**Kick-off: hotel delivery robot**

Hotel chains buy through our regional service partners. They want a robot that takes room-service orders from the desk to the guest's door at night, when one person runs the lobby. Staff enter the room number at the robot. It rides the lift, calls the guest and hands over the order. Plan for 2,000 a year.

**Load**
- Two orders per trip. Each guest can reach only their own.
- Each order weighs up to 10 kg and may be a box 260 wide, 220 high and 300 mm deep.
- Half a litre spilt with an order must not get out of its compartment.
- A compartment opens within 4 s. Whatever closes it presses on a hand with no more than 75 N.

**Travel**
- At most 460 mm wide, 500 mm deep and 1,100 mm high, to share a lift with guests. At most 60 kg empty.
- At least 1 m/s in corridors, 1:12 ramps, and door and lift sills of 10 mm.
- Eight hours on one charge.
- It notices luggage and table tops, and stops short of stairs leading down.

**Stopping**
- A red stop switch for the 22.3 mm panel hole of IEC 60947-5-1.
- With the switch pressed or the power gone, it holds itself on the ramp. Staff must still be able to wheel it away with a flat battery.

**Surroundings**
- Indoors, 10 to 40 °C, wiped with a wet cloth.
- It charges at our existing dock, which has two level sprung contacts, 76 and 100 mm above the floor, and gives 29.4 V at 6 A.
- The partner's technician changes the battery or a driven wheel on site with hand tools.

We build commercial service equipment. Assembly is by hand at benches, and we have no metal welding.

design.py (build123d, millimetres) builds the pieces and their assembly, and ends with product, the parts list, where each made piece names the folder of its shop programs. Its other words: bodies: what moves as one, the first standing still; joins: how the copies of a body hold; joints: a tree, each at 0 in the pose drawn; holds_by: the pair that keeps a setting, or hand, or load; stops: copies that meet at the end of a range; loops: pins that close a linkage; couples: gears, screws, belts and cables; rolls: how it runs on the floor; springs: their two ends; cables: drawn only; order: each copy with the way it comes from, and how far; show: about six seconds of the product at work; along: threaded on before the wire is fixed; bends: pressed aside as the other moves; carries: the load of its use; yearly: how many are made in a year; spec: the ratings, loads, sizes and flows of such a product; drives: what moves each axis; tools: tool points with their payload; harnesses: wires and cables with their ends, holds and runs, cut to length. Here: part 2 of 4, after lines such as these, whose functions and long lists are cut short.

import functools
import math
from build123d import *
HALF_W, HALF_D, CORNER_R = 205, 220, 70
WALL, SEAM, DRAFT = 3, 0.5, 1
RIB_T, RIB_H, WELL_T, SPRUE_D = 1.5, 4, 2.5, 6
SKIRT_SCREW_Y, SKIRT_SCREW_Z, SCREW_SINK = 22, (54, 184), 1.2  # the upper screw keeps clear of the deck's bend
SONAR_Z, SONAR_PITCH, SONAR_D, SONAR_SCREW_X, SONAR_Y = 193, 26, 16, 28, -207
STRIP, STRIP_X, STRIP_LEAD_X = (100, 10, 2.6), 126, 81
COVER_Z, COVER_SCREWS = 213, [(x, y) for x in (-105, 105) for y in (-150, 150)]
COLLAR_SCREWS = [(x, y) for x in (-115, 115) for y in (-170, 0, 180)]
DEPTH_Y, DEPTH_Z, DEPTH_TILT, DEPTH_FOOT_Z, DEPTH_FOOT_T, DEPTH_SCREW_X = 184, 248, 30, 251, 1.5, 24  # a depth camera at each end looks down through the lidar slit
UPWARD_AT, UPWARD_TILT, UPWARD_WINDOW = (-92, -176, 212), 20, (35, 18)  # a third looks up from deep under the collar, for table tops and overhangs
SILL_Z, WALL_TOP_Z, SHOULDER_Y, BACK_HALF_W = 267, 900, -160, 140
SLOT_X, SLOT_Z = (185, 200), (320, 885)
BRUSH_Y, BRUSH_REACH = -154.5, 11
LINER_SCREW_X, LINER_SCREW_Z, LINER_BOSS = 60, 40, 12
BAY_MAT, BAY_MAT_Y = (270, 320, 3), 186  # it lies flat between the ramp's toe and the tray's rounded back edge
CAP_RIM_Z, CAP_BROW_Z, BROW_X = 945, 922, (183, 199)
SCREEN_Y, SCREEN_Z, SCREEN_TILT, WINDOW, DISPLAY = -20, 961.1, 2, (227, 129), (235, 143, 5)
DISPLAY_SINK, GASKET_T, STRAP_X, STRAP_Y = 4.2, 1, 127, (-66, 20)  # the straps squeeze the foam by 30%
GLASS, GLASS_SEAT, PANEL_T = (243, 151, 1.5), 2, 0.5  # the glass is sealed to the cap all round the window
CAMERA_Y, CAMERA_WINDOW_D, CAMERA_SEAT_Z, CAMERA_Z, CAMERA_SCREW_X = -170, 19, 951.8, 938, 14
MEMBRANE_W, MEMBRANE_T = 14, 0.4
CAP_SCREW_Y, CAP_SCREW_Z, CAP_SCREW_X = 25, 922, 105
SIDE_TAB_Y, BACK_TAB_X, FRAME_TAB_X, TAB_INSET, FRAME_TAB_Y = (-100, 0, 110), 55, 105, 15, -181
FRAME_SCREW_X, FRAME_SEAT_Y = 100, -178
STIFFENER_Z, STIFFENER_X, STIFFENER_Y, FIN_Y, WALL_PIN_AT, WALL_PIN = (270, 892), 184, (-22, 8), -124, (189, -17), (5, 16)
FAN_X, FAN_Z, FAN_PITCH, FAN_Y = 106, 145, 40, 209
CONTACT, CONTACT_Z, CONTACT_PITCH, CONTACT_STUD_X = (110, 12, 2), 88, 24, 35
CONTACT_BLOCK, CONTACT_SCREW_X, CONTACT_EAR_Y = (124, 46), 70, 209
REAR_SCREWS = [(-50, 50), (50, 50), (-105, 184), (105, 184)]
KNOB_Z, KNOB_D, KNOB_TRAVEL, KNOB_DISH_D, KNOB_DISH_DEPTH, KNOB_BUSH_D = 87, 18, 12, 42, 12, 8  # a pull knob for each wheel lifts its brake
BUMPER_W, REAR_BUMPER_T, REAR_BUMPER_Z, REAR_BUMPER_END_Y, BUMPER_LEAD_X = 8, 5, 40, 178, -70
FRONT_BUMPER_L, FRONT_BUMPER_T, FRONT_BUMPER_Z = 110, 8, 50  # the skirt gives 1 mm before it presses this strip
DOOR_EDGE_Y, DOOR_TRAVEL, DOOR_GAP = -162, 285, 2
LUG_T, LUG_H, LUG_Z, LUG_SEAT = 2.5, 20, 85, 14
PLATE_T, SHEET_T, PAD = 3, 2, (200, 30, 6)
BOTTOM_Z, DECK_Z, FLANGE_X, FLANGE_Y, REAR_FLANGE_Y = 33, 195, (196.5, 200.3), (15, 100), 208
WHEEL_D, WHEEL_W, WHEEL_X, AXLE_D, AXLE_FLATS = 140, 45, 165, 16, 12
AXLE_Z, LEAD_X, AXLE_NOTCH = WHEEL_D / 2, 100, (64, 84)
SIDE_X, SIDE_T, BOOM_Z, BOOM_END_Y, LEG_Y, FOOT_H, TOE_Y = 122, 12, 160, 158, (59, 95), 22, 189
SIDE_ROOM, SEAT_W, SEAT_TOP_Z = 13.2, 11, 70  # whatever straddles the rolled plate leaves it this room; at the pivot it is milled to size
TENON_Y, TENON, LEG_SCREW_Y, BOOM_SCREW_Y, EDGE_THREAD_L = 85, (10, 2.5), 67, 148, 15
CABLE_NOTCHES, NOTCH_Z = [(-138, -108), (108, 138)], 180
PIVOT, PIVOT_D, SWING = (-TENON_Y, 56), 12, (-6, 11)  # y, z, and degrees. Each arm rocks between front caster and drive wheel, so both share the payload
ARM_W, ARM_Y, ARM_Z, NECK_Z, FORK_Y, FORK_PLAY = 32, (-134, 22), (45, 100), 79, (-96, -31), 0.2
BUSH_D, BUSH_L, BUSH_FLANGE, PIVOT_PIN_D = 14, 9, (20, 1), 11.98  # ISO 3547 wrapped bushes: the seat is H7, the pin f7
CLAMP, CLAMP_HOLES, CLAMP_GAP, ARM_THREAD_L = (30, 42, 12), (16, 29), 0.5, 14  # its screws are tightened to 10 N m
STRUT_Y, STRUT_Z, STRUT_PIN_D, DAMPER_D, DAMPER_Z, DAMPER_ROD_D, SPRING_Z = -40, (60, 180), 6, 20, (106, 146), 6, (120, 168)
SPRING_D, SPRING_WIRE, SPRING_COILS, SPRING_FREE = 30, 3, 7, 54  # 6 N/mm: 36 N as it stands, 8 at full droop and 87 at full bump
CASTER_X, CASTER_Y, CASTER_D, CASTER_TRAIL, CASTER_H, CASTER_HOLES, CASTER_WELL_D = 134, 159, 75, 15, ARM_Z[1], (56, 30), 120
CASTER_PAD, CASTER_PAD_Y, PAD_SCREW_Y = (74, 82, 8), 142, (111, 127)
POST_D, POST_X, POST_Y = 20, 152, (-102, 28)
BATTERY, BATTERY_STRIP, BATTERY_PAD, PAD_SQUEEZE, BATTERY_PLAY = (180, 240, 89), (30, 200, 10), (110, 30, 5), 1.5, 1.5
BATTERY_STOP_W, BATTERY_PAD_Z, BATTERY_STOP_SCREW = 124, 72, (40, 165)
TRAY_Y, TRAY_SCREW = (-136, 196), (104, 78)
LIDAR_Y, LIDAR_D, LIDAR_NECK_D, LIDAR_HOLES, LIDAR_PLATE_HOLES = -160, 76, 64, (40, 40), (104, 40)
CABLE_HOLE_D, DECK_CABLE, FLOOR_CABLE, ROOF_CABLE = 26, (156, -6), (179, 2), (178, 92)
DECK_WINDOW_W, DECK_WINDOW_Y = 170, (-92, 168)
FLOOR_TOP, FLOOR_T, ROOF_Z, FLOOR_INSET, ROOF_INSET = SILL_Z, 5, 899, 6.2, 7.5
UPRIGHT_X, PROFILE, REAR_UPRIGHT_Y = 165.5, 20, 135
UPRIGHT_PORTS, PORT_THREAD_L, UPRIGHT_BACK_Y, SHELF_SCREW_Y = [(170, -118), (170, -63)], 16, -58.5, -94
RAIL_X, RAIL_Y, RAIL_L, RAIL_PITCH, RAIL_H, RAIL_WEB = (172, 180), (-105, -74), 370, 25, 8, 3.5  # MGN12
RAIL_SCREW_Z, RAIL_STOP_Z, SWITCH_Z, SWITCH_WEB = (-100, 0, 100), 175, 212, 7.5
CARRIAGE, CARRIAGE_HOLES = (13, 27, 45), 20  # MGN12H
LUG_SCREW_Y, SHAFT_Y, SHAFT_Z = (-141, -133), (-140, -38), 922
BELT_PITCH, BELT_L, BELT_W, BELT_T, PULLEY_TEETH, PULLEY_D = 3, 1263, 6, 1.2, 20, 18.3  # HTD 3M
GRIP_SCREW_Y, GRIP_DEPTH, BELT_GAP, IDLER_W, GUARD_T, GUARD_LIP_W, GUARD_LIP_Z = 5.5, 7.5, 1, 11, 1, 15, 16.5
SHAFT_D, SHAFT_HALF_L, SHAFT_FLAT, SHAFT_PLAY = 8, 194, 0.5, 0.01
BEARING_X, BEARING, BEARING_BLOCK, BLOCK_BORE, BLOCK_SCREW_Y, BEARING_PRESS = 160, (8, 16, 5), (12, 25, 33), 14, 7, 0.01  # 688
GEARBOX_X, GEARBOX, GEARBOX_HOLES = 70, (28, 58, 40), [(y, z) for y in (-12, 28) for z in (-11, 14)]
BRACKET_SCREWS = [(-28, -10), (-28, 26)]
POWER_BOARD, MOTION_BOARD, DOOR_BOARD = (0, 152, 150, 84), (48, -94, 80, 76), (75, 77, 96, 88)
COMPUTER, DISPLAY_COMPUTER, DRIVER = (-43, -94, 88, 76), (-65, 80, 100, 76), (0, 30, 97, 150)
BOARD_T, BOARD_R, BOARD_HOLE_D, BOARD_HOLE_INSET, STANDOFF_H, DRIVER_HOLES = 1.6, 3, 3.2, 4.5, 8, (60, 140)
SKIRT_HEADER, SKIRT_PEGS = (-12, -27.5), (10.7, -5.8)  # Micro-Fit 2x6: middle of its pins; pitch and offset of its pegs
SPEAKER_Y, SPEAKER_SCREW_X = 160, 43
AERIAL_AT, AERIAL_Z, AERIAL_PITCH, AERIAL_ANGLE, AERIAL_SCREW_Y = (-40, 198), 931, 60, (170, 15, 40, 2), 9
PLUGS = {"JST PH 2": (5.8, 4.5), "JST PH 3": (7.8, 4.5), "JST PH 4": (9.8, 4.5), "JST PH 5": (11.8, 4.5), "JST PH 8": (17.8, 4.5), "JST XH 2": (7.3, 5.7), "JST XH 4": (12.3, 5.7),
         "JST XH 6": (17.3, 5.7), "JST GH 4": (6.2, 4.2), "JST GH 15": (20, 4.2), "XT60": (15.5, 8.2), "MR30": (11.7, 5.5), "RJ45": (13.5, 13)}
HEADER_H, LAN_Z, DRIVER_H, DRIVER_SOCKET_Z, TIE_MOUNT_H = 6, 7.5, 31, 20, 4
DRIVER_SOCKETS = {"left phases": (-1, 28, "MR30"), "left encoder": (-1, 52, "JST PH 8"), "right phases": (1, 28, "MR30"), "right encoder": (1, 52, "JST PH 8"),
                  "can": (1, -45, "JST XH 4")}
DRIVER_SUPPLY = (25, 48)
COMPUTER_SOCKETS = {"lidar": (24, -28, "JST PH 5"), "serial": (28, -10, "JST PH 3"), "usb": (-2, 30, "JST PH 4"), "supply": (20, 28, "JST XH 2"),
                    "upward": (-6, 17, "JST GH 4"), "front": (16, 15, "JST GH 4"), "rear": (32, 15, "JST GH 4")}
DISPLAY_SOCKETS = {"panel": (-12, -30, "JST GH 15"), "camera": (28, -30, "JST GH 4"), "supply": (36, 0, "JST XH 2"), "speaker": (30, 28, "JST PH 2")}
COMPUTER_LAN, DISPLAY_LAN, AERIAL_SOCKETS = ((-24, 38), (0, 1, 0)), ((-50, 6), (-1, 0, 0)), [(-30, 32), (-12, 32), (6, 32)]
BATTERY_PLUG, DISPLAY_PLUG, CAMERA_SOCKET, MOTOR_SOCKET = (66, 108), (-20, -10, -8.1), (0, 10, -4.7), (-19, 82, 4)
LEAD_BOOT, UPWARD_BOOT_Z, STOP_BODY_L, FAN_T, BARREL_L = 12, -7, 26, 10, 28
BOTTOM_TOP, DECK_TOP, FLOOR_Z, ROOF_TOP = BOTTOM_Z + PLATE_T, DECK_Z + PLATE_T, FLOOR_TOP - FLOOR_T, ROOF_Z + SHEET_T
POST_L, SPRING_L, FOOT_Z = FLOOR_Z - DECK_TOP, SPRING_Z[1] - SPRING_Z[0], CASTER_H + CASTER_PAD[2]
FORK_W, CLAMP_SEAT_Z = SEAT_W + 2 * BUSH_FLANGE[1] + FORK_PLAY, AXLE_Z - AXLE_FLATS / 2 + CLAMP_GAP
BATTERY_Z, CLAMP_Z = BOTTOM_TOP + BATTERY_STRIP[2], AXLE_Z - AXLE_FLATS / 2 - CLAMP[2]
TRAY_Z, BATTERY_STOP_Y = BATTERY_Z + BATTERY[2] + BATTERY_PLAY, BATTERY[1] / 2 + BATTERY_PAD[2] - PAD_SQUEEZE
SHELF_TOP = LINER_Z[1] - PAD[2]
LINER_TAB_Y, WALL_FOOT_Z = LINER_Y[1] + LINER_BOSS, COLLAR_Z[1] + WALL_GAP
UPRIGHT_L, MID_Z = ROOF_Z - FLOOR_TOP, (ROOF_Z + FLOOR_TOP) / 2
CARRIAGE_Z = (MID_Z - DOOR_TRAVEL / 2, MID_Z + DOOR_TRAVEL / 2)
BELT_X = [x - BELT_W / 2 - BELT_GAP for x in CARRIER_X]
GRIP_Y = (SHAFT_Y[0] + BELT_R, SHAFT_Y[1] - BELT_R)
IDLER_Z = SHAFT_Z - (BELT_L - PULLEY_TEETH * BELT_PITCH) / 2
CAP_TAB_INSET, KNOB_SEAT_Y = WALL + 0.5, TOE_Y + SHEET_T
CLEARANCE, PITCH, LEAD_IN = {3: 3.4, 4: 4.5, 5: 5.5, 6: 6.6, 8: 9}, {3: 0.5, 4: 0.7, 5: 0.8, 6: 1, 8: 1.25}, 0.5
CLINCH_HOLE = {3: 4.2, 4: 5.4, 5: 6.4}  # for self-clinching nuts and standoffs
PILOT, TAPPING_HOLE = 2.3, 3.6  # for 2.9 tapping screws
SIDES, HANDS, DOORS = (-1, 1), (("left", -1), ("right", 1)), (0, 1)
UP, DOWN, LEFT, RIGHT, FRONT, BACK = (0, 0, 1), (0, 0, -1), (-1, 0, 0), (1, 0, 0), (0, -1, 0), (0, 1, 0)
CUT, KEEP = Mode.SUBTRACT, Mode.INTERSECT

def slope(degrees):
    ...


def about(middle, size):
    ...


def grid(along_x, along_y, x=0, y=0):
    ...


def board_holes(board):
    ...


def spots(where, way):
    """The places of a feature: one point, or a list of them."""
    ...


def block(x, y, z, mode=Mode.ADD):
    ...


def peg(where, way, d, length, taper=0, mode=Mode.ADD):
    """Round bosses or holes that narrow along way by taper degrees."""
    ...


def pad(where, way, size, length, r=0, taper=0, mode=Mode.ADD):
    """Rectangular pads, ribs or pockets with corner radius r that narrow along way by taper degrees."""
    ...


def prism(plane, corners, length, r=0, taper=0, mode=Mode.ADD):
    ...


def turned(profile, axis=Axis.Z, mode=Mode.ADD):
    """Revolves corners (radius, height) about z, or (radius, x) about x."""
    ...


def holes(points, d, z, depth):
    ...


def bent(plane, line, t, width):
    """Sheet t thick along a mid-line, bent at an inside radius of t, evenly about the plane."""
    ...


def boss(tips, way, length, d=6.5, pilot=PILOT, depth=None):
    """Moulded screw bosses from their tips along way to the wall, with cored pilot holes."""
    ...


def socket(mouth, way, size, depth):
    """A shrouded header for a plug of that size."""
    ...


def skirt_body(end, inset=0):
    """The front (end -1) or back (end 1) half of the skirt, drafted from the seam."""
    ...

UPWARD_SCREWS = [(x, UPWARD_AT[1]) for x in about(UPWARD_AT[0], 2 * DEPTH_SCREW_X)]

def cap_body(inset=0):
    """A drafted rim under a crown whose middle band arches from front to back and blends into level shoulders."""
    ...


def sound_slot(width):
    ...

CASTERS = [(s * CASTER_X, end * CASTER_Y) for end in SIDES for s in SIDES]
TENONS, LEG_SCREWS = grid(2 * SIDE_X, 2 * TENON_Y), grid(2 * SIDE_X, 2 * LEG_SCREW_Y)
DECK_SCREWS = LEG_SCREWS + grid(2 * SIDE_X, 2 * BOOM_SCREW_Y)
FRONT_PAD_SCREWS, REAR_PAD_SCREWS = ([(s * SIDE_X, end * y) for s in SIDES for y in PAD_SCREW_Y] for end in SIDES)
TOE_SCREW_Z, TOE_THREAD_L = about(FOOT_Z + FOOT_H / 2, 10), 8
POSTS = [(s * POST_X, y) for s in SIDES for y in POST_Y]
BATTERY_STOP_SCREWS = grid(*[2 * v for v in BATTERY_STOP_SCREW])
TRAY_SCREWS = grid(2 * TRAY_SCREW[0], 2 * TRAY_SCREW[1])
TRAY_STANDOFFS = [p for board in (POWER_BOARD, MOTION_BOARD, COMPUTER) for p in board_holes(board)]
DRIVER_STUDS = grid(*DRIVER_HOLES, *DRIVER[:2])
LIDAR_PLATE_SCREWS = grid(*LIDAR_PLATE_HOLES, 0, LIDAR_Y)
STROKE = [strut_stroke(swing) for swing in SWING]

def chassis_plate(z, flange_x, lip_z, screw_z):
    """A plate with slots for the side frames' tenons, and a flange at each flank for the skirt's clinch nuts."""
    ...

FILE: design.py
def make_bottom_plate():
    with BuildPart() as plate:
        chassis_plate(BOTTOM_Z, FLANGE_X[0], 68, SKIRT_SCREW_Z[0])
        holes(CASTERS, CASTER_WELL_D, BOTTOM_Z, PLATE_T)
        pad([(x, y, BOTTOM_Z) for x, y in grid(2 * HALF_W, 2 * HALF_D)], UP, (210, 216), PLATE_T, mode=CUT)
        pad([(s * (WHEEL_X + 10), 0, BOTTOM_Z) for s in SIDES], UP, (72, WHEEL_D + 6), 11, 5, mode=CUT)
        pad([(s * SIDE_X, 0, BOTTOM_Z) for s in SIDES], UP, AXLE_NOTCH, PLATE_T, 5, mode=CUT)  # a hub motor drops out here once its clamp is off
        holes(LEG_SCREWS, CLEARANCE[6], BOTTOM_Z, PLATE_T)
        holes(TRAY_SCREWS, CLEARANCE[5], BOTTOM_Z, PLATE_T)
        holes(BATTERY_STOP_SCREWS, CLINCH_HOLE[5], BOTTOM_Z, PLATE_T)
    return plate.part


def make_deck():
    mid, back, lip = DECK_Z + PLATE_T / 2, REAR_FLANGE_Y - PLATE_T / 2, 177
    with BuildPart() as plate:
        chassis_plate(DECK_Z, FLANGE_X[1], lip, SKIRT_SCREW_Z[1])
        bent(Plane.YZ, [(back - 20, mid), (back, mid), (back, lip)], PLATE_T, 2 * REAR_SCREWS[3][0] + 24)
        peg([(x, REAR_FLANGE_Y, z) for x, z in REAR_SCREWS[2:]], FRONT, CLINCH_HOLE[4], PLATE_T, mode=CUT)
        pad((0, sum(DECK_WINDOW_Y) / 2, DECK_Z), UP, (DECK_WINDOW_W, DECK_WINDOW_Y[1] - DECK_WINDOW_Y[0]), PLATE_T, 20, mode=CUT)  # the deck's leads are plugged through this window
        pad((0, LIDAR_Y - LIDAR_D / 2, DECK_Z), UP, (LIDAR_D + 4, 2 * LIDAR_D + 4), PLATE_T, 30, mode=CUT)  # the lidar comes out downward and forward
        holes(DECK_SCREWS, CLEARANCE[6], DECK_Z, PLATE_T)
        holes(POSTS, CLEARANCE[8], DECK_Z, PLATE_T)
        holes([(s * DECK_CABLE[0], DECK_CABLE[1]) for s in SIDES], CABLE_HOLE_D, DECK_Z, PLATE_T)
        holes(COVER_SCREWS + LIDAR_PLATE_SCREWS, CLINCH_HOLE[4], DECK_Z, PLATE_T)
        holes(UPWARD_SCREWS, CLINCH_HOLE[3], DECK_Z, PLATE_T)
    return plate.part


def make_caster_pad():
    """Drawn for the right rear corner; turned round or over, it serves the others."""
    t = CASTER_PAD[2]
    with BuildPart() as plate:
        pad((CASTER_X, CASTER_PAD_Y, -t / 2), UP, CASTER_PAD[:2], t, 6)
        holes(grid(*CASTER_HOLES, CASTER_X, CASTER_Y), 5, -t / 2, t)
        holes(REAR_PAD_SCREWS[2:], CLEARANCE[6], -t / 2, t)
    return plate.part


def make_knob_plate():
    """It hangs from the end of a side frame, and holds a brake's pull knob clear of caster and battery."""
    top, (inner, outer), (low, high) = FOOT_Z + FOOT_H, about(LEAD_X, 16), about(KNOB_Z, 16)
    with BuildPart() as plate:
        prism(Plane.XZ.offset(-SHEET_T / 2), [(SIDE_X + 7, top), (SIDE_X - 7, top), (inner, high), (inner, low), (outer, low), (SIDE_X + 7, FOOT_Z)], SHEET_T, 3)
        peg([(SIDE_X, SHEET_T / 2, z) for z in TOE_SCREW_Z], FRONT, CLEARANCE[4], SHEET_T, mode=CUT)
        peg((LEAD_X, SHEET_T / 2, KNOB_Z), FRONT, KNOB_BUSH_D + 0.3, SHEET_T, mode=CUT)
    return plate.part


def tapped(where, way, d, depth):
    """Blind threads, with the tap drill's hole and point beyond them."""
    r, end = (d - PITCH[d]) / 2, depth + 3 * PITCH[d]
    with BuildPart() as hole:
        turned([(0, 0), (d / 2, 0), (d / 2, depth), (r, depth), (r, end), (0, end + r * slope(20))])
    with spots(where, way):
        add(hole.part, mode=CUT)


def pillar(d, length, thread):
    with BuildPart() as bar:
        peg((0, 0, 0), UP, d, length)
        chamfer(bar.edges().filter_by(GeomType.CIRCLE), LEAD_IN)
        tapped((0, 0, 0), UP, thread, 2 * thread + 2)
        tapped((0, 0, length), DOWN, thread, 2 * thread + 2)
    return bar.part


def make_tower_post():
    return pillar(POST_D, POST_L, 8)


def edge_threads():
    """The M6 holes in a side frame's edges, for deck, bottom plate and rear caster pad."""
    return [((0, y, z), way) for points, z, way in ((DECK_SCREWS, DECK_Z, DOWN), (LEG_SCREWS, BOTTOM_TOP, UP), (REAR_PAD_SCREWS, FOOT_Z, UP)) for x, y in points if x > 0]


def make_side_frame(machined=True):
    """A boom under the deck, with two legs down to the bottom plate and a foot over the rear caster. The front leg carries the arm's pivot."""
    lug_z, recess_y, throat_y = STRUT_Z[1] - 7, 2 * STRUT_Y + LEG_Y[0], PIVOT[0] - 3
    rear = [(LEG_Y[0], BOTTOM_TOP), (LEG_Y[1], BOTTOM_TOP), (LEG_Y[1], FOOT_Z), (TOE_Y, FOOT_Z), (TOE_Y, FOOT_Z + FOOT_H), (BOOM_END_Y, FOOT_Z + FOOT_H), (BOOM_END_Y, DECK_Z)]
    notches = [p for a, b in CABLE_NOTCHES[::-1] for p in ((b, DECK_Z), (b, NOTCH_Z), (a, NOTCH_Z), (a, DECK_Z))]
    front = [(-BOOM_END_Y, DECK_Z), (-BOOM_END_Y, BOOM_Z + 10), (throat_y, FOOT_Z + FOOT_H), (throat_y, CASTER_H - 5), (-LEG_Y[1], SEAT_TOP_Z + 2), (-LEG_Y[1], BOTTOM_TOP), (-LEG_Y[0], BOTTOM_TOP)]
    arch = [(-LEG_Y[0], lug_z), (recess_y, lug_z), (recess_y, BOOM_Z), (LEG_Y[0], BOOM_Z)]
    with BuildPart() as frame:
        prism(Plane.YZ.offset(-SIDE_T / 2), [*rear, *notches, *front, *arch], SIDE_T, 3)
        for z, way in ((DECK_Z, UP), (BOTTOM_TOP, DOWN)):
            pad([(0, s * TENON_Y, z) for s in SIDES], way, (SIDE_T, TENON[0]), TENON[1])
        if machined:
            for s in SIDES:
                block((s * SEAT_W / 2, s * SIDE_T), (-BOOM_END_Y, 0), (0, SEAT_TOP_Z), CUT)
            for point, way in edge_threads():
                tapped(point, way, 6, EDGE_THREAD_L)
            tapped([(0, TOE_Y, z) for z in TOE_SCREW_Z], FRONT, 4, TOE_THREAD_L)
            peg((-SIDE_T / 2, *PIVOT), RIGHT, PIVOT_D, SIDE_T, mode=CUT)
            peg((0, *PIVOT), DOWN, 5, PIVOT[1] - BOTTOM_Z, mode=CUT)
            peg((-SIDE_T / 2, STRUT_Y, STRUT_Z[1]), RIGHT, STRUT_PIN_D + 0.1, SIDE_T, mode=CUT)
    return frame.part


def make_swing_arm():
    """A rocker, slotted for the side frame's front leg and the strut. Its neck carries the front caster's pad, and its tail rests on the axle, with the clamp below."""
    across = about(0, ARM_W)
    with BuildPart() as arm:
        block(across, ARM_Y, ARM_Z)
        block(across, (ARM_Y[0], FORK_Y[0]), (ARM_Z[0], NECK_Z), CUT)
        with BuildSketch(Plane.XY.offset(ARM_Z[0])):
            with Locations((0, sum(FORK_Y) / 2)):
                SlotCenterToCenter(FORK_Y[1] - FORK_Y[0], FORK_W, rotation=90)
        extrude(amount=ARM_Z[1] - ARM_Z[0], mode=CUT)
        block(across, about(0, 2 * ARM_Y[1]), (ARM_Z[0], CLAMP_SEAT_Z), CUT)
        block(across, about(0, AXLE_D + 0.2), (ARM_Z[0], AXLE_Z + AXLE_FLATS / 2), CUT)  # hub motor axle, 12 across flats
        tapped([(x, y, CLAMP_SEAT_Z) for x, y in grid(*CLAMP_HOLES)], UP, 6, ARM_THREAD_L)
        tapped([(0, -y, ARM_Z[1]) for y in PAD_SCREW_Y], DOWN, 6, ARM_THREAD_L)
        peg((across[0], *PIVOT), RIGHT, BUSH_D, ARM_W, mode=CUT)
        peg((across[0], STRUT_Y, STRUT_Z[0]), RIGHT, STRUT_PIN_D + 0.1, ARM_W, mode=CUT)
    return arm.part


def make_axle_clamp():
    with BuildPart() as clamp:
        pad((0, 0, 0), UP, CLAMP[:2], CLAMP[2])
        holes(grid(*CLAMP_HOLES), CLEARANCE[6], 0, CLAMP[2])
    return clamp.part


def tube(d, bore, length):
    with BuildPart() as ring:
        with BuildSketch():
            Circle(d / 2)
            Circle(bore / 2, mode=CUT)
        extrude(amount=length)
    return ring.part


def make_suspension_spring():
    return tube(SPRING_D, SPRING_D - 2 * SPRING_WIRE, SPRING_L)


def make_rubber_strip():
    with BuildPart() as strip:
        pad((0, 0, 0), UP, PAD[:2], PAD[2], 4)
    return strip.part


def make_battery_strip():
    with BuildPart() as strip:
        pad((0, 0, 0), UP, BATTERY_STRIP[:2], BATTERY_STRIP[2], 4)
    return strip.part


def make_battery_pad():
    with BuildPart() as mat:
        pad((0, 0, 0), UP, BATTERY_PAD[:2], BATTERY_PAD[2], 4)
    return mat.part


def make_battery_stop():
    """Its inner lip presses a pad on the pack. The rear one also takes the back shell's lower screws."""
    inner, outer, low = BATTERY_STOP_Y + SHEET_T / 2, REAR_FLANGE_Y - SHEET_T / 2, BOTTOM_TOP + SHEET_T / 2
    with BuildPart() as stop:
        bent(Plane.YZ, [(inner, BATTERY_PAD_Z + BATTERY_PAD[1] / 2 + 1), (inner, low), (outer, low), (outer, REAR_SCREWS[0][1] + 10)], SHEET_T, BATTERY_STOP_W)
        holes(BATTERY_STOP_SCREWS[1::2], CLEARANCE[5], BOTTOM_TOP, SHEET_T)
        peg([(x, REAR_FLANGE_Y, z) for x, z in REAR_SCREWS[:2]], FRONT, CLINCH_HOLE[4], SHEET_T, mode=CUT)
    return stop.part


def make_battery_cover():
    x, top, low, toe = BATTERY[0] / 2 + SHEET_T, TRAY_Z + SHEET_T / 2, BOTTOM_TOP + SHEET_T / 2, TRAY_SCREW[0] + 8
    with BuildPart() as cover:
        pad((0, TRAY_Y[0] / 2, TRAY_Z), UP, (2 * x - 3 * SHEET_T, -TRAY_Y[0]), SHEET_T, 5)
        pad((0, TRAY_Y[1] / 2, TRAY_Z), UP, (POWER_BOARD[2] + 6, TRAY_Y[1]), SHEET_T, 5)
        bent(Plane.XZ, [(-x, top - 22), (-x, top), (x, top), (x, top - 22)], SHEET_T, BATTERY[1])
        for s in SIDES:
            bent(Plane.XZ.offset(s * TRAY_SCREW[1]), [(-toe, low), (-x, low), (-x, top), (x, top), (x, low), (toe, low)], SHEET_T, 34)
        holes(TRAY_SCREWS, CLINCH_HOLE[5], BOTTOM_TOP, SHEET_T)
        holes(TRAY_STANDOFFS, CLINCH_HOLE[3], TRAY_Z, SHEET_T)
        holes(DRIVER_STUDS, 4, TRAY_Z, SHEET_T)
    return cover.part


def make_lidar_plate():
    with BuildPart() as plate:
        with BuildSketch():
            RectangleRounded(LIDAR_PLATE_HOLES[0] + 16, LIDAR_D, 8)
            RectangleRounded(26, 22, 4, mode=CUT)
        extrude(amount=SHEET_T)
        holes(grid(*LIDAR_HOLES), CLEARANCE[3], 0, SHEET_T)
        holes(grid(*LIDAR_PLATE_HOLES), CLEARANCE[4], 0, SHEET_T)
    return plate.part


CONTACT_H = HALF_D - CONTACT_EAR_Y + WELL_T
CONTACT_STUDS = grid(2 * CONTACT_STUD_X, CONTACT_PITCH)


def make_contact_block():
    with BuildPart() as carrier:
        pad((0, 0, 0), UP, CONTACT_BLOCK, CONTACT_H, 5.7, DRAFT)
        pad((0, 0, 0), UP, (2 * CONTACT_SCREW_X + 10, 14), WELL_T, 4, DRAFT)
        pad((0, 0, 0), UP, [v - 2 * WELL_T for v in CONTACT_BLOCK], CONTACT_H - WELL_T, 3.2, DRAFT, CUT)
        pad((0, 0, CONTACT_H - WELL_T), DOWN, (CONTACT_BLOCK[0] - 3, RIB_T), RIB_H, taper=DRAFT)
        holes([(s * CONTACT_SCREW_X, 0) for s in SIDES], CLEARANCE[3], 0, WELL_T)
        holes(CONTACT_STUDS, CLEARANCE[4], CONTACT_H - WELL_T, WELL_T)
    return carrier.part


def make_charging_contact():
    with BuildPart() as strip:
        with BuildSketch():
            SlotOverall(*CONTACT[:2])
        extrude(amount=CONTACT[2])
        holes([(s * CONTACT_STUD_X, 0) for s in SIDES], 4, 0, CONTACT[2])
    return strip.part


# Tower frame

UPRIGHT_SCREWS = [(s * x, y) for s in SIDES for x, y in (*UPRIGHT_PORTS, (UPRIGHT_X + PROFILE / 2, REAR_UPRIGHT_Y))]
UPRIGHT_HOLE_Z, RAIL_SEAT_T = (*RAIL_SCREW_Z, -RAIL_STOP_Z, RAIL_STOP_Z, -SWITCH_Z, SWITCH_Z), (RAIL_X[0] - UPRIGHT_X, 5)
IDLER_FOOT = [(3, -7), (3, 7)]
IDLER_SCREWS = [(s * (BELT_X[k] + x), SHAFT_Y[k] + y) for s in SIDES for k in DOORS for x, y in IDLER_FOOT]
BLOCK_SCREWS = [(s * BEARING_X, y + j * BLOCK_SCREW_Y) for y in SHAFT_Y for s in SIDES for j in SIDES]
MOUNT_SCREWS = [(-s * (GEARBOX_X + x), shaft - s * y) for s, shaft in zip(SIDES, SHAFT_Y) for x, y in BRACKET_SCREWS]
TAB_SCREWS = ([(s * FRAME_TAB_X, FRAME_TAB_Y) for s in SIDES] + [(s * BACK_TAB_X, HALF_D - TAB_INSET) for s in SIDES]
              + [(s * (HALF_W - TAB_INSET), y) for s in SIDES for y in SIDE_TAB_Y])
ROOF_STANDOFFS = board_holes(DOOR_BOARD) + board_holes(DISPLAY_COMPUTER)
SPEAKER_SCREWS = [(s * SPEAKER_SCREW_X, SPEAKER_Y) for s in SIDES]
AERIAL_SCREWS = [(x, AERIAL_AT[1] - AERIAL_SCREW_Y) for x in about(AERIAL_AT[0], AERIAL_PITCH)]
WALL_PINS = [(s * WALL_PIN_AT[0], WALL_PIN_AT[1]) for s in SIDES]


def front_upright_section():
    """Two rail seats, one a step outside the other, with a screw port at each end."""
    with BuildSketch() as section:
        Polygon((UPRIGHT_X, -122.5), (174.5, -122.5), (174.5, -114), (RAIL_X[0], -112), (RAIL_X[0], -88), (RAIL_X[1], -88), (RAIL_X[1], UPRIGHT_BACK_Y), (UPRIGHT_X, UPRIGHT_BACK_Y), align=None)
        fillet(section.vertices(), 0.8)
        with Locations((171.5, -76.5)):
            RectangleRounded(7, 17, 1, mode=CUT)
        with Locations(*UPRIGHT_PORTS):
            Circle((5 - PITCH[5]) / 2, mode=CUT)
    return section.sketch


def make_front_upright():
    with BuildPart() as upright:
        extrude(front_upright_section(), UPRIGHT_L / 2, both=True)
        for s in SIDES:
            holes(UPRIGHT_PORTS, 5, s * UPRIGHT_L / 2, -s * PORT_THREAD_L)
        for k, depth in zip(DOORS, RAIL_SEAT_T):
            peg([(RAIL_X[k], RAIL_Y[k], z) for z in UPRIGHT_HOLE_Z], LEFT, 3, depth, mode=CUT)
        peg((UPRIGHT_X, SHELF_SCREW_Y, 0), RIGHT, 4, RAIL_SEAT_T[0], mode=CUT)
    return upright.part


def rear_upright_section():  # 20 x 20 slotted profile, slot 6
    with BuildSketch() as section:
        RectangleRounded(PROFILE, PROFILE, 1.5)
        Circle((5 - PITCH[5]) / 2, mode=CUT)
        half = [(11, 3.1), (8.2, 3.1), (8.2, 5.5), (6.7, 5.5), (4, 2.8)]
        with PolarLocations(0, 4):
            Polygon(*half, *[(x, -y) for x, y in half[::-1]], align=None, mode=CUT)
    return section.sketch


def make_rear_upright():
    with BuildPart() as upright:
        extrude(rear_upright_section(), UPRIGHT_L / 2, both=True)
        for s in SIDES:
            holes([(0, 0)], 5, s * UPRIGHT_L / 2, -s * PORT_THREAD_L)
    return upright.part


def tower_plate(z, t, inset, back_y, r):
    """The plan inside the walls, with a tongue that reaches into the front frame."""
    x, shoulder = HALF_W - inset, SHOULDER_Y + WALL + 1.5
    right = [(150, -189), (150, shoulder), (x, shoulder), (x, back_y)]
    with BuildSketch(Plane.XY.offset(z)) as plan:
        Polygon(*right, *[(-x, y) for x, y in right[::-1]], align=None)
        fillet([v for v in plan.vertices() if v.Y > 0], r)
        fillet([v for v in plan.vertices() if v.Y < 0], 3)
    extrude(plan.sketch, t)


def liner_tab(top, t):
    """The flange that the back of a liner is screwed to."""
    y, z = LINER_TAB_Y + t / 2, top + PAD[2] + LINER_SCREW_Z
    bent(Plane.YZ, [(y - 20, top - t / 2), (y, top - t / 2), (y, z + 8)], t, 2 * LINER_SCREW_X + 24)
    peg([(s * LINER_SCREW_X, LINER_TAB_Y, z) for s in SIDES], BACK, TAPPING_HOLE, t, mode=CUT)


def make_tower_floor():
    with BuildPart() as plate:
        tower_plate(FLOOR_Z, FLOOR_T, FLOOR_INSET, LINER_TAB_Y - FLOOR_T, 55)
        liner_tab(FLOOR_TOP, FLOOR_T)
        for points, d in ((POSTS, CLEARANCE[8]), (UPRIGHT_SCREWS, CLEARANCE[5]), (COLLAR_SCREWS, TAPPING_HOLE), (IDLER_SCREWS, 4), (WALL_PINS, CLEARANCE[5])):
            holes(points, d, FLOOR_Z, FLOOR_T)
        holes([(s * FLOOR_CABLE[0], FLOOR_CABLE[1]) for s in SIDES], CABLE_HOLE_D, FLOOR_Z, FLOOR_T)
    return plate.part


def make_shelf():
    x, y, mid, lip = UPRIGHT_X - SHEET_T / 2, FRAME_SEAT_Y + SHEET_T / 2, SHELF_TOP - SHEET_T / 2, MID_Z - 9
    front, back = FRAME_SEAT_Y + 2 * SHEET_T, LINER_TAB_Y - SHEET_T
    with BuildPart() as shelf:
        pad((0, (front + back) / 2, SHELF_TOP), DOWN, (2 * UPRIGHT_X - 4 * SHEET_T, back - front), SHEET_T, 20)
        bent(Plane.XZ.offset(-(SHELF_SCREW_Y + REAR_UPRIGHT_Y) / 2), [(-x, lip), (-x, mid), (x, mid), (x, lip)], SHEET_T, REAR_UPRIGHT_Y - SHELF_SCREW_Y + 50)
        bent(Plane.YZ, [(y, lip), (y, mid), (y + 20, mid)], SHEET_T, 2 * FRAME_SCREW_X + 60)
        liner_tab(SHELF_TOP, SHEET_T)
        peg([(-UPRIGHT_X, y, MID_Z) for y in (SHELF_SCREW_Y, REAR_UPRIGHT_Y)], RIGHT, CLEARANCE[4], 2 * UPRIGHT_X, mode=CUT)
        peg([(s * FRAME_SCREW_X, FRAME_SEAT_Y, MID_Z) for s in SIDES], BACK, CLINCH_HOLE[3], SHEET_T, mode=CUT)
    return shelf.part


def make_roof_plate():
    x, y, mid, top = HALF_W - CAP_TAB_INSET - SHEET_T / 2, HALF_D - CAP_TAB_INSET - SHEET_T / 2, ROOF_Z + SHEET_T / 2, CAP_SCREW_Z + 6
    with BuildPart() as roof:
        tower_plate(ROOF_Z, SHEET_T, ROOF_INSET, HALF_D - ROOF_INSET, 62)
        bent(Plane.XZ.offset(-CAP_SCREW_Y), [(-x, top), (-x, mid), (x, mid), (x, top)], SHEET_T, 20)
        peg((-HALF_W, CAP_SCREW_Y, CAP_SCREW_Z), RIGHT, CLINCH_HOLE[3], 2 * HALF_W, mode=CUT)
        for s in SIDES:
            bent(Plane.YZ.offset(s * CAP_SCREW_X), [(y - 20, mid), (y, mid), (y, top)], SHEET_T, 20)
        peg([(s * CAP_SCREW_X, HALF_D, CAP_SCREW_Z) for s in SIDES], FRONT, CLINCH_HOLE[3], 10, mode=CUT)
        pad([(s * (BELT_X[k] + 12), SHAFT_Y[k], ROOF_Z) for s in SIDES for k in DOORS], UP, (38, 38), SHEET_T, 3, mode=CUT)
        holes(UPRIGHT_SCREWS, CLEARANCE[5], ROOF_Z, SHEET_T)
        holes(BLOCK_SCREWS, CLEARANCE[4], ROOF_Z, SHEET_T)
        holes(MOUNT_SCREWS, CLINCH_HOLE[4], ROOF_Z, SHEET_T)
        holes(TAB_SCREWS + ROOF_STANDOFFS + SPEAKER_SCREWS + AERIAL_SCREWS, CLINCH_HOLE[3], ROOF_Z, SHEET_T)
        holes([(s * ROOF_CABLE[0], ROOF_CABLE[1]) for s in SIDES], CABLE_HOLE_D, ROOF_Z, SHEET_T)
    return roof.part


# Door drives

SET_SCREW_X, OUTPUT_SCREW_X = -8, GEARBOX[0] / 2 + 5
SHAFT_FLATS = [(-SHAFT_HALF_L, -170), about(GEARBOX_X + OUTPUT_SCREW_X, 12), (170, SHAFT_HALF_L)]
CLIP_X, CLIP_GROOVE = BEARING_X + BEARING_BLOCK[0] / 2, (6, 0.8)  # DIN 6799


def make_cross_shaft():
    r = (SHAFT_D - SHAFT_PLAY) / 2
    half = [(r, CLIP_X), (CLIP_GROOVE[0] / 2, CLIP_X), (CLIP_GROOVE[0] / 2, CLIP_X + CLIP_GROOVE[1]), (r, CLIP_X + CLIP_GROOVE[1]),
            (r, SHAFT_HALF_L - LEAD_IN), (r - LEAD_IN, SHAFT_HALF_L), (0, SHAFT_HALF_L)]
    with BuildPart() as shaft:
        turned([*half, *[(r, -x) for r, x in half[::-1]]], Axis.X)
        for span in SHAFT_FLATS:
            block(span, about(0, SHAFT_D), (SHAFT_D / 2 - SHAFT_FLAT, SHAFT_D), CUT)
    return shaft.part


def make_bearing_block():
    foot, face = ROOF_TOP - SHAFT_Z, BEARING_BLOCK[0] / 2
    with BuildPart() as housing:
        pad((0, 0, foot), UP, BEARING_BLOCK[:2], BEARING_BLOCK[2])
        r, shoulder = (BEARING[1] - BEARING_PRESS) / 2, face - BEARING[2]
        turned([(0, -face), (BLOCK_BORE / 2, -face), (BLOCK_BORE / 2, shoulder), (r, shoulder), (r, face - LEAD_IN), (r + LEAD_IN, face), (0, face)], Axis.X, CUT)
        tapped([(0, s * BLOCK_SCREW_Y, foot) for s in SIDES], UP, 4, 10)
    return housing.part


def make_motor_bracket():
    x, foot = -(GEARBOX[0] + SHEET_T) / 2, ROOF_TOP - SHAFT_Z
    with BuildPart() as bracket:
        bent(Plane.XZ.offset(-8), [(x, GEARBOX[2] / 2 + 1), (x, foot + SHEET_T / 2), (BRACKET_SCREWS[0][0] - 8, foot + SHEET_T / 2)], SHEET_T, 54)
        peg([(0, y, z) for y, z in GEARBOX_HOLES], LEFT, CLEARANCE[4], 20, mode=CUT)
        peg((0, 0, 0), LEFT, 14, 20, mode=CUT)
        holes(BRACKET_SCREWS, CLEARANCE[4], foot, SHEET_T)
    return bracket.part


def make_idler_bracket():
    x, foot = -(IDLER_W + SHEET_T) / 2, FLOOR_TOP - IDLER_Z
    with BuildPart() as bracket:
        bent(Plane.XZ, [(x, GUARD_LIP_Z + 2), (x, foot + SHEET_T / 2), (8.5, foot + SHEET_T / 2)], SHEET_T, 26)
        pad((x, 0, GUARD_LIP_Z - 4.5), UP, (2 * SHEET_T, GUARD_LIP_W + 0.4), 10, mode=CUT)  # this notch keeps the guard from turning
        with BuildSketch(Plane.YZ):
            SlotCenterToCenter(8, CLEARANCE[5], rotation=90)  # the belt is tensioned in this slot
        extrude(amount=-10, mode=CUT)
        holes(IDLER_FOOT, CLEARANCE[4], foot, SHEET_T)
    return bracket.part


def make_idler_guard():
    """It covers the side of an idler behind the door slot, and its lip fills the gap between the belt's runs."""
    x = (IDLER_W + GUARD_T) / 2
    with BuildPart() as guard:
        pad((IDLER_W / 2, 0, 1), RIGHT, (27, 27), GUARD_T, 3)
        bent(Plane.XZ, [(x, 0), (x, GUARD_LIP_Z), (-IDLER_W / 2 - SHEET_T, GUARD_LIP_Z)], GUARD_T, GUARD_LIP_W)
        peg((0, 0, 0), RIGHT, 5.2, IDLER_W, mode=CUT)
    return guard.part


def carriage_screws(which):
    return grid(CARRIAGE_HOLES, CARRIAGE_HOLES, RAIL_Y[which])


def door_carrier(which, tail):
    """A plate from the door's lugs to carriage and belt grip; its shoulders trip the end switches."""
    lug, rail = LUG_SCREW_Y[which], RAIL_Y[which]
    half = [(lug - 7, LUG_Z + 9), (lug + 8, LUG_Z + 9), (lug + 26, 57), (rail + 8, 57), *tail]
    with BuildPart() as carrier:
        prism(Plane.YZ, [*half[::-1], *[(y, -z) for y, z in half]], SHEET_T, 3)
        peg([(0, lug, s * LUG_Z) for s in SIDES], RIGHT, CLINCH_HOLE[3], SHEET_T, mode=CUT)
        peg([(0, y, z) for y, z in carriage_screws(which) + [(GRIP_Y[which] + s * GRIP_SCREW_Y, 0) for s in SIDES]], RIGHT, CLEARANCE[3], SHEET_T, mode=CUT)
    return carrier.part


def make_lower_carrier():
    return door_carrier(0, [(RAIL_Y[0] + 15.5, 16)])


def make_upper_carrier():
    return door_carrier(1, [(GRIP_Y[1] + 12, 13)])

def make_belt_grip():
    """The belt is pushed in sideways between a toothed and a plain jaw, and the carrier closes the slot."""
    deep, jaw = GRIP_DEPTH, BELT_T / 2 - 0.05
    with BuildPart() as grip:
        pad((-deep, 0, 0), LEFT, (2 * GRIP_SCREW_Y + 7, 26), 2, 3, DRAFT)
        pad((0, jaw + 1.2, 0), LEFT, (2.2, 24), deep, taper=-0.6)
        pad((0, -jaw - 2.2, 0), LEFT, (1.8, 24), deep, taper=-0.6)
        pad([(0, -jaw - 0.9, k * BELT_PITCH) for k in range(-3, 4)], LEFT, (1.6, 1), deep, taper=-0.6)
        boss([(0, s * GRIP_SCREW_Y, 0) for s in SIDES], LEFT, deep, depth=deep)
        peg([(-deep, s * GRIP_SCREW_Y, 0) for s in SIDES], LEFT, PILOT - 0.2, 2, mode=CUT)
    return grip.part


# Cap fittings and boards

def make_display_strap():
    with BuildPart() as strap:
        with BuildSketch():
            SlotCenterToCenter(2 * STRAP_X, 14)
        extrude(amount=SHEET_T)
        holes([(s * STRAP_X, 0) for s in SIDES], CLEARANCE[3], 0, SHEET_T)
    return strap.part


def make_display_gasket():
    with BuildPart() as gasket:
        with BuildSketch():
            RectangleRounded(*GLASS[:2], 2)
            RectangleRounded(*WINDOW, 2, mode=CUT)
        extrude(amount=GASKET_T)
    return gasket.part


def make_camera_window():
    with BuildPart() as window:
        peg((0, 0, 0), UP, CAMERA_WINDOW_D, 1.5)
    return window.part


def make_aerial_carrier():
    length, foot, height, t = AERIAL_ANGLE
    with BuildPart() as angle:
        block(about(0, length), (0, foot), (0, t))
        block(about(0, length), (0, t), (0, height))
        holes([(x, AERIAL_SCREW_Y) for x in about(0, AERIAL_PITCH)], CLEARANCE[3], 0, t)
    return angle.part


def bare_board(board):
    with BuildPart() as laminate:
        pad((0, 0, 0), UP, board[2:], BOARD_T, BOARD_R)
        holes(board_holes((0, 0, *board[2:])), BOARD_HOLE_D, 0, BOARD_T)
    return laminate.part


def make_power_board():
    return bare_board(POWER_BOARD)


def make_motion_board():
    with BuildPart() as laminate:
        add(bare_board(MOTION_BOARD))
        holes([(x, SKIRT_HEADER[1] + SKIRT_PEGS[1]) for x in about(SKIRT_HEADER[0], SKIRT_PEGS[0])], 3, 0, BOARD_T)
    return laminate.part


def make_door_board():
    return bare_board(DOOR_BOARD)


# Bought units

RIM_R, DAMPER_BORE, GLAND_T, SEAT_T, COLLAR_T = 58, 15, 3, 3, 6
SEAT_R, SPIGOT_R = SPRING_D / 2 + 1, SPRING_D / 2 - SPRING_WIRE - 0.2


def make_hub_stator():
    inner = SIDE_X - ARM_W / 2 - WHEEL_X
    with BuildPart() as stator:
        peg((inner, 0, 0), RIGHT, AXLE_D, ARM_W)
        pad((inner, 0, 0), RIGHT, (AXLE_D + 2, AXLE_FLATS), ARM_W, mode=KEEP)
        turned([(0, inner + ARM_W), (10, inner + ARM_W), (10, -4), (36, -4), (36, -13), (50, -13), (50, 13), (36, 13), (36, 4), (7.5, 4), (7.5, 19), (0, 19)], Axis.X)
        peg((-12.5, 0, 0), RIGHT, 68, 23)  # the brake
        peg((inner, 0, 0), LEFT, 11, 11.5)
        peg((LEAD_X - WHEEL_X, 0, 0), FRONT, 9, LEAD_BOOT)
        peg((LEAD_X - WHEEL_X, 0, 0), BACK, 6, LEAD_BOOT)  # ferrule of the brake's release cable
    return stator.part


def make_hub_rotor():
    w = WHEEL_W / 2
    with BuildPart() as rotor:
        turned([(10.05, -w), (24, -w), (46, 2 - w), (RIM_R, 2 - w), (RIM_R, w - 2), (46, w - 2), (24, w), (0, w), (0, 20), (7.55, 20), (7.55, 11), (17, 11), (17, 17),
                (50.6, 17), (50.6, -17), (19, -17), (19, -13), (10.05, -13)], Axis.X)
    return rotor.part


def make_hub_tyre():
    w, r = WHEEL_W / 2, WHEEL_D / 2
    with BuildPart() as tyre:
        peg((-w, 0, 0), RIGHT, WHEEL_D, WHEEL_W)
        fillet(tyre.edges().filter_by(GeomType.CIRCLE), 7)
        peg((-w, 0, 0), RIGHT, 2 * RIM_R, WHEEL_W, mode=CUT)
        for x in (-8, 8):
            turned([(r - 2, x - 1), (r + 1, x - 1.5), (r + 1, x + 1.5), (r - 2, x + 1)], Axis.X, CUT)
    return tyre.part


def make_damper_body():
    (low, high), w = DAMPER_Z, FORK_W - 0.4
    with BuildPart() as body:
        turned([(0, STRUT_Z[0]), (4, STRUT_Z[0]), (4, low), (DAMPER_D / 2, low), (DAMPER_D / 2, high), (DAMPER_ROD_D / 2 + 0.05, high),
                (DAMPER_ROD_D / 2 + 0.05, high - GLAND_T), (DAMPER_BORE / 2, high - GLAND_T), (DAMPER_BORE / 2, low + GLAND_T), (0, low + GLAND_T)])
        peg((-w / 2, 0, STRUT_Z[0]), RIGHT, 14, w)
        peg((-w / 2, 0, STRUT_Z[0]), RIGHT, STRUT_PIN_D + 0.1, w, mode=CUT)
    return body.part


def make_damper_rod():
    piston, seat, bore, r = DAMPER_Z[1] - GLAND_T + STROKE[0], SPRING_Z[1], DAMPER_BORE / 2 - 0.05, DAMPER_ROD_D / 2
    with BuildPart() as rod:
        turned([(0, piston - 5), (bore, piston - 5), (bore, piston), (r, piston), (r, seat - SEAT_T), (SPIGOT_R, seat - SEAT_T), (SPIGOT_R, seat),
                (SEAT_R, seat), (SEAT_R, seat + SEAT_T), (0, seat + SEAT_T)])
        for s in SIDES:
            block((s * SIDE_ROOM / 2, s * ARM_W / 2), about(0, 14), (seat + 1, STRUT_Z[1] + 7))
        peg((-ARM_W / 2, 0, STRUT_Z[1]), RIGHT, STRUT_PIN_D + 0.1, ARM_W, mode=CUT)
    return rod.part


def make_damper_buffer():
    return tube(16, DAMPER_ROD_D, SPRING_Z[1] - SEAT_T - DAMPER_Z[1] - STROKE[1])


def make_damper_collar():
    with BuildPart() as collar:
        turned([(DAMPER_D / 2, -COLLAR_T), (SEAT_R, -COLLAR_T), (SEAT_R, 0), (SPIGOT_R, 0), (SPIGOT_R, SEAT_T), (DAMPER_D / 2, SEAT_T)])
        with PolarLocations(SEAT_R, 6):  # for a hook spanner
            Box(3, 4, 2 * COLLAR_T, mode=CUT)
    return collar.part


def make_strut_pin():
    r, groove = STRUT_PIN_D / 2, -ARM_W - 0.2
    with BuildPart() as pin:
        turned([(0, groove - 2.5), (r - LEAD_IN, groove - 2.5), (r, groove - 2), (r, groove - 0.75), (2, groove - 0.75), (2, groove), (r, groove), (r, 0), (4.5, 0), (4.5, 1.5), (0, 1.5)])
    return pin.part


def make_pivot_pin():
    with BuildPart() as pin:
        peg((0, 0, 0), UP, PIVOT_PIN_D, ARM_W)
        chamfer(pin.edges().filter_by(GeomType.CIRCLE), PIVOT_D / 10)
    return pin.part


def make_pivot_bush():
    bore, (flange, t) = PIVOT_D / 2 + 0.03, BUSH_FLANGE
    with BuildPart() as bush:
        turned([(bore, 0), (flange / 2, 0), (flange / 2, t), (BUSH_D / 2, t), (BUSH_D / 2, BUSH_L - LEAD_IN), (BUSH_D / 2 - 0.3, BUSH_L), (bore, BUSH_L)])
    return bush.part


def make_caster_plate():
    with BuildPart() as plate:
        pad((0, 0, CASTER_H), DOWN, (70, 44), 2.5, 6)
        peg((0, 0, CASTER_H), DOWN, 40, 9)
        peg((0, 0, CASTER_H), DOWN, 12, 13.1)
        peg((0, 0, CASTER_H - 13.1), DOWN, 22, 3)
        holes(grid(*CASTER_HOLES), CLEARANCE[5], CASTER_H, -2.5)
    return plate.part


def make_caster_fork():
    crown, axle = CASTER_H - 13, CASTER_D / 2
    with BuildPart() as fork:
        peg((0, 0, crown), UP, 42, 3.95)
        for x in (-15, 12.5):
            prism(Plane.YZ.offset(x), [(-14, crown + 2), (CASTER_TRAIL - 8, axle - 7), (CASTER_TRAIL + 8, axle - 7), (CASTER_TRAIL + 8, axle + 14), (14, crown + 2)], 2.5, 1.5)
        peg((-17, CASTER_TRAIL, axle), RIGHT, 8, 34)
        peg((0, 0, crown), UP, 12.1, 4, mode=CUT)
    return fork.part


def make_caster_wheel():
    with BuildPart() as wheel:
        peg((-11, 0, 0), RIGHT, CASTER_D, 22)
        fillet(wheel.edges().filter_by(GeomType.CIRCLE), 6)
        peg((-12.4, 0, 0), RIGHT, 22, 24.8)
        peg((-13, 0, 0), RIGHT, 8.1, 26, mode=CUT)
    return wheel.part


def power_socket(mouth, inward):  # XT60
    pad(mouth, inward, [v + 0.4 for v in PLUGS["XT60"]], 9, mode=CUT)
    peg([Vector(mouth) + (s * 3.6, 0, 0) for s in SIDES], inward, 3.5, 9)


def make_battery():
    with BuildPart() as pack:
        pad((0, 0, 0), UP, BATTERY[:2], BATTERY[2])
        fillet(pack.edges(), 8)
        power_socket((BATTERY_PLUG[0], BATTERY[1] / 2, BATTERY_PLUG[1] - BATTERY_Z), FRONT)
    return pack.part


def make_wheel_driver():
    with BuildPart() as driver:
        pad((0, 0, 0), UP, DRIVER[2:], 3, 3)
        pad((0, 0, 0), UP, (DRIVER[2], DRIVER[3] - 24), DRIVER_H)
        holes(grid(*DRIVER_HOLES), CLEARANCE[4], 0, 3)
        for s, y, plug in DRIVER_SOCKETS.values():
            pad((s * DRIVER[2] / 2, y, DRIVER_SOCKET_Z), (-s, 0, 0), [v + 0.4 for v in PLUGS[plug]], 7, mode=CUT)
        power_socket((*DRIVER_SUPPLY, DRIVER_H), DOWN)
    return driver.part


def computer(board, sockets, lan, sink):
    with BuildPart() as unit:
        add(bare_board(board))
        pad((*sink, BOARD_T), UP, (41, 36), 5)
        pad([(sink[0] + 5 * k, sink[1], BOARD_T) for k in range(-4, 5)], UP, (1, 36), 16)
        for x, y, plug in sockets.values():
            socket((x, y, BOARD_T + HEADER_H), UP, PLUGS[plug], HEADER_H)
        socket((*lan[0], BOARD_T + LAN_Z), lan[1], PLUGS["RJ45"], 16)
        pad((*lan[0], BOARD_T + LAN_Z - 2), -Vector(lan[1]), (8, 0.5), 16)  # its row of contacts
    return unit.part


def make_navigation_computer():
    return computer(COMPUTER, COMPUTER_SOCKETS, COMPUTER_LAN, (-13, -9))


def make_display_computer():
    with BuildPart() as unit:
        add(computer(DISPLAY_COMPUTER, DISPLAY_SOCKETS, DISPLAY_LAN, (-4, 2)))
        peg([(x, y, BOARD_T) for x, y in AERIAL_SOCKETS], UP, 2, 1.2)  # U.FL
    return unit.part


def make_lidar():
    with BuildPart() as lidar:
        turned([(0, 0), (LIDAR_D / 2, 0), (LIDAR_D / 2, 12), (LIDAR_NECK_D / 2, 14), (LIDAR_NECK_D / 2, 18), (30, 18), (30, 37), (28, 39), (0, 39)])
        holes(grid(*LIDAR_HOLES), 3, 0, 6)
        pad((0, 0, 0), UP, [v + 0.4 for v in PLUGS["JST PH 5"]], 5, mode=CUT)
    return lidar.part


def depth_camera(tilt, foot, boot=0):
    view = Vector(FRONT).rotate(Axis.X, tilt)
    with BuildPart() as camera:
        pad(view * -6, view, (32, 10), 12, 2)
        peg([view * 6 + (s * 4, 0, 0) for s in SIDES], -view, 5, 0.8, mode=CUT)
        pad((0, 0, foot), UP, (2 * DEPTH_SCREW_X + 8, 8), DEPTH_FOOT_T, 2)
        block(about(0, 24), about(0, 4), (foot, 0))
        peg((0, 0, boot), BACK, 5, LEAD_BOOT)
        holes([(s * DEPTH_SCREW_X, 0) for s in SIDES], CLEARANCE[3], foot, DEPTH_FOOT_T)
    return camera.part


def make_depth_camera():
    return depth_camera(DEPTH_TILT, DEPTH_FOOT_Z - DEPTH_Z)


def make_upward_camera():
    return depth_camera(-UPWARD_TILT, DECK_TOP - UPWARD_AT[2], UPWARD_BOOT_Z)


def make_front_bumper():
    with BuildPart() as strip:
        pad((0, 0, 0), UP, (FRONT_BUMPER_L, BUMPER_W), FRONT_BUMPER_T)
        fillet(strip.edges().filter_by(Axis.X).group_by(Axis.Z)[-1], 3)
    return strip.part


def make_rear_bumper():
    with BuildPart() as strip:
        add(skirt_body(1, -REAR_BUMPER_T))
        block(about(0, 3 * HALF_W), (REAR_BUMPER_END_Y, 2 * HALF_D), about(REAR_BUMPER_Z, BUMPER_W), KEEP)
        add(skirt_body(1), mode=CUT)
    return strip.part


def make_knob_barrel():
    r, front, back = KNOB_BUSH_D / 2, -BARREL_L, KNOB_TRAVEL + 7 - BARREL_L
    with BuildPart() as barrel:
        turned([(0, front), (3.5, front), (3.5, -8), (r, -8), (r, 0), (6, 0), (6, 3), (1.8, 3), (1.8, back), (2.55, back), (2.55, front + 3), (0, front + 3)])
    return barrel.part


def make_brake_knob():
    piston, face = 3 - BARREL_L, HALF_D - 1 - KNOB_SEAT_Y
    with BuildPart() as knob:
        turned([(0, piston), (2.5, piston), (2.5, piston + 4), (1.75, piston + 4), (1.75, face - 14), (4, face - 14), (4, face - 6), (KNOB_D / 2, face - 4), (KNOB_D / 2, face), (0, face)])
        fillet(knob.edges().group_by(Axis.Z)[-1], 1.5)
    return knob.part


def make_sound_membrane():
    with BuildPart() as film:
        with BuildSketch(Plane.XY.offset(CAP_RIM_Z)):
            add(sound_slot(MEMBRANE_W))
        extrude(amount=30)
        add(cap_body(WALL), mode=KEEP)
        with Locations((0, 0, -MEMBRANE_T)):
            add(cap_body(WALL), mode=CUT)
    return film.part


def make_absorbent_mat():
    with BuildPart() as fleece:
        pad((0, 0, 0), UP, BAY_MAT[:2], BAY_MAT[2], 4)
    return fleece.part


def make_range_sensor():
    with BuildPart() as sensor:
        pad((0, 0, 0), BACK, (2 * SONAR_SCREW_X + 8, 20), BOARD_T, 2)
        peg([(s * SONAR_PITCH / 2, 0, 0) for s in SIDES], FRONT, SONAR_D, 12.5)
        peg([(s * SONAR_PITCH / 2, -12.5, 0) for s in SIDES], BACK, SONAR_D - 3, 1, mode=CUT)
        peg([(s * SONAR_SCREW_X, 0, 0) for s in SIDES], BACK, 3.2, BOARD_T, mode=CUT)
        socket((0, BOARD_T + HEADER_H, -6), BACK, PLUGS["JST PH 4"], HEADER_H)
    return sensor.part


def make_stop_button():
    with BuildPart() as button:
        turned([(0, -STOP_BODY_L), (10.5, -STOP_BODY_L), (10.5, -12), (11, -12), (11, 0), (19, 0), (19, 1.5), (18, 2.5), (9, 2.5), (9, 7), (15, 7), (15, 15), (0, 15)])
        fillet(button.edges().group_by(Axis.Z)[-1], 5)
        pad([(x, y, -STOP_BODY_L) for x, y in grid(9, 9)], DOWN, (2.8, 0.5), 5)
    return button.part


def make_panel_nut(d, across, height):
    with BuildPart() as nut:
        with BuildSketch():
            RegularPolygon(across / 2, 6, major_radius=False)
            Circle(d / 2, mode=CUT)
        extrude(amount=height)
    return nut.part


def make_light_strip():
    with BuildPart() as strip:
        pad((0, 0, 0), UP, STRIP[:2], 1)
        pad([(k * STRIP[0] / 6 + STRIP[0] / 12, 0, 0) for k in range(-3, 3)], UP, (5, 5), STRIP[2])
    return strip.part


def make_main_switch():
    with BuildPart() as switch:
        pad((0, 0, 0), DOWN, (12.7, 19), 11)
        pad((0, 0, 0), UP, (15, 21), 2)
        prism(Plane.YZ.offset(-5), [(-8, 2), (8, 2), (8, 5), (0, 3), (-8, 3)], 10)
        pad([(0, s * 3.5, -11) for s in SIDES], DOWN, (4.8, 0.8), 6)
    return switch.part


def make_release_button():
    with BuildPart() as button:
        turned([(0, -16), (5, -16), (5, -10), (6, -10), (6, 0), (7.5, 0), (7, 1.5), (4.5, 1.5), (4.5, 2.5), (0, 2.5)])
    return button.part


def make_service_port():
    with BuildPart() as port:
        pad((0, 0, 0), DOWN, (24, 10), 18)
        pad((0, 0, 0), UP, (30, 13), 1.2, 3)
        pad((0, 0, 1.2), DOWN, (12.5, 5.1), 10, mode=CUT)  # USB-A
    return port.part


def make_fan():
    with BuildPart() as fan:
        pad((0, 0, 0), UP, (50, 50), FAN_T, 4)
        holes([(0, 0)], 47, 0, FAN_T)
        holes(grid(FAN_PITCH, FAN_PITCH), CLEARANCE[3], 0, FAN_T)
        peg((0, 0, 0), UP, 24, FAN_T - 1)
        for size in ((49, 2.5), (2.5, 49)):
            pad((0, 0, 0), UP, size, 1.5)
        with Locations((0, 0, 5.5)), PolarLocations(16, 7):
            Box(12, 10, 0.8, rotation=(30, 0, 0))
    return fan.part


def make_door_rail():  # MGN12
    with BuildPart() as rail:
        pad((0, 0, 0), RIGHT, (12, RAIL_L), RAIL_H)
        pad([(4.5, s * 6, 0) for s in SIDES], RIGHT, (2, RAIL_L), 2, mode=CUT)
        line = [k * RAIL_PITCH for k in range(-7, 8)]
        peg([(0, 0, z) for z in line], RIGHT, 3.5, RAIL_H, mode=CUT)
        peg([(RAIL_WEB, 0, z) for z in line], RIGHT, 6, RAIL_H, mode=CUT)
    return rail.part


def make_door_carriage():  # MGN12H
    with BuildPart() as carriage:
        pad((3, 0, 0), RIGHT, CARRIAGE[1:], CARRIAGE[0] - 3)
        pad((0, 0, 0), RIGHT, (12.1, CARRIAGE[2]), RAIL_H + 0.05, mode=CUT)
        pad([(4.55, s * 6.05, 0) for s in SIDES], RIGHT, (2, CARRIAGE[2]), 1.9)
        peg([(CARRIAGE[0], y, z) for y, z in grid(CARRIAGE_HOLES, CARRIAGE_HOLES)], LEFT, 3, 4, mode=CUT)
    return carriage.part


def make_door_buffer():
    r = RAIL_STOP_Z - (DOOR_TRAVEL + CARRIAGE[2]) / 2
    with BuildPart() as buffer:
        turned([(1.6, 0), (r, 0), (r, 4.4), (3.3, 4.4), (3.3, 2.5), (1.6, 2.5)])
    return buffer.part


def make_brush_strip():
    with BuildPart() as brush:
        block((-2, 0), about(0, 4), SLOT_Z)
        block((-BRUSH_REACH, 0), about(0, 1.5), SLOT_Z)
        for z in about(CARRIAGE_Z[1], 2 * LUG_Z):  # the bristles part round the upper door's lugs
            block((-BRUSH_REACH, -3.5), about(0, 4), about(z, LUG_H + 12), CUT)
    return brush.part


def make_end_switch():
    with BuildPart() as switch:
        pad((0, 0, -6), RIGHT, (12, 28), 12, 1)
        peg((0, 0, 0), RIGHT, 3.2, 12, mode=CUT)
        peg((SWITCH_WEB, 0, 0), RIGHT, 6.2, 12, mode=CUT)
    return switch.part


def make_door_belt():
    with BuildPart() as belt:
        with BuildSketch(Plane.YZ):
            with Locations((0, (IDLER_Z - SHAFT_Z) / 2)):
                SlotCenterToCenter(SHAFT_Z - IDLER_Z, PULLEY_D + 2 * BELT_T, rotation=90)
                SlotCenterToCenter(SHAFT_Z - IDLER_Z, PULLEY_D, rotation=90, mode=CUT)
        extrude(amount=BELT_W / 2, both=True)
    return belt.part


def toothed_wheel():
    with BuildSketch(Plane.YZ) as teeth:
        Circle(PULLEY_D / 2)
        with PolarLocations(PULLEY_D / 2 - 0.3, PULLEY_TEETH):
            Circle(0.95, mode=CUT)
    extrude(teeth.sketch, BELT_W / 2 + 0.4, both=True)
    for s in SIDES:
        peg((s * (BELT_W / 2 + 0.4), 0, 0), (s, 0, 0), 23, 1.1)
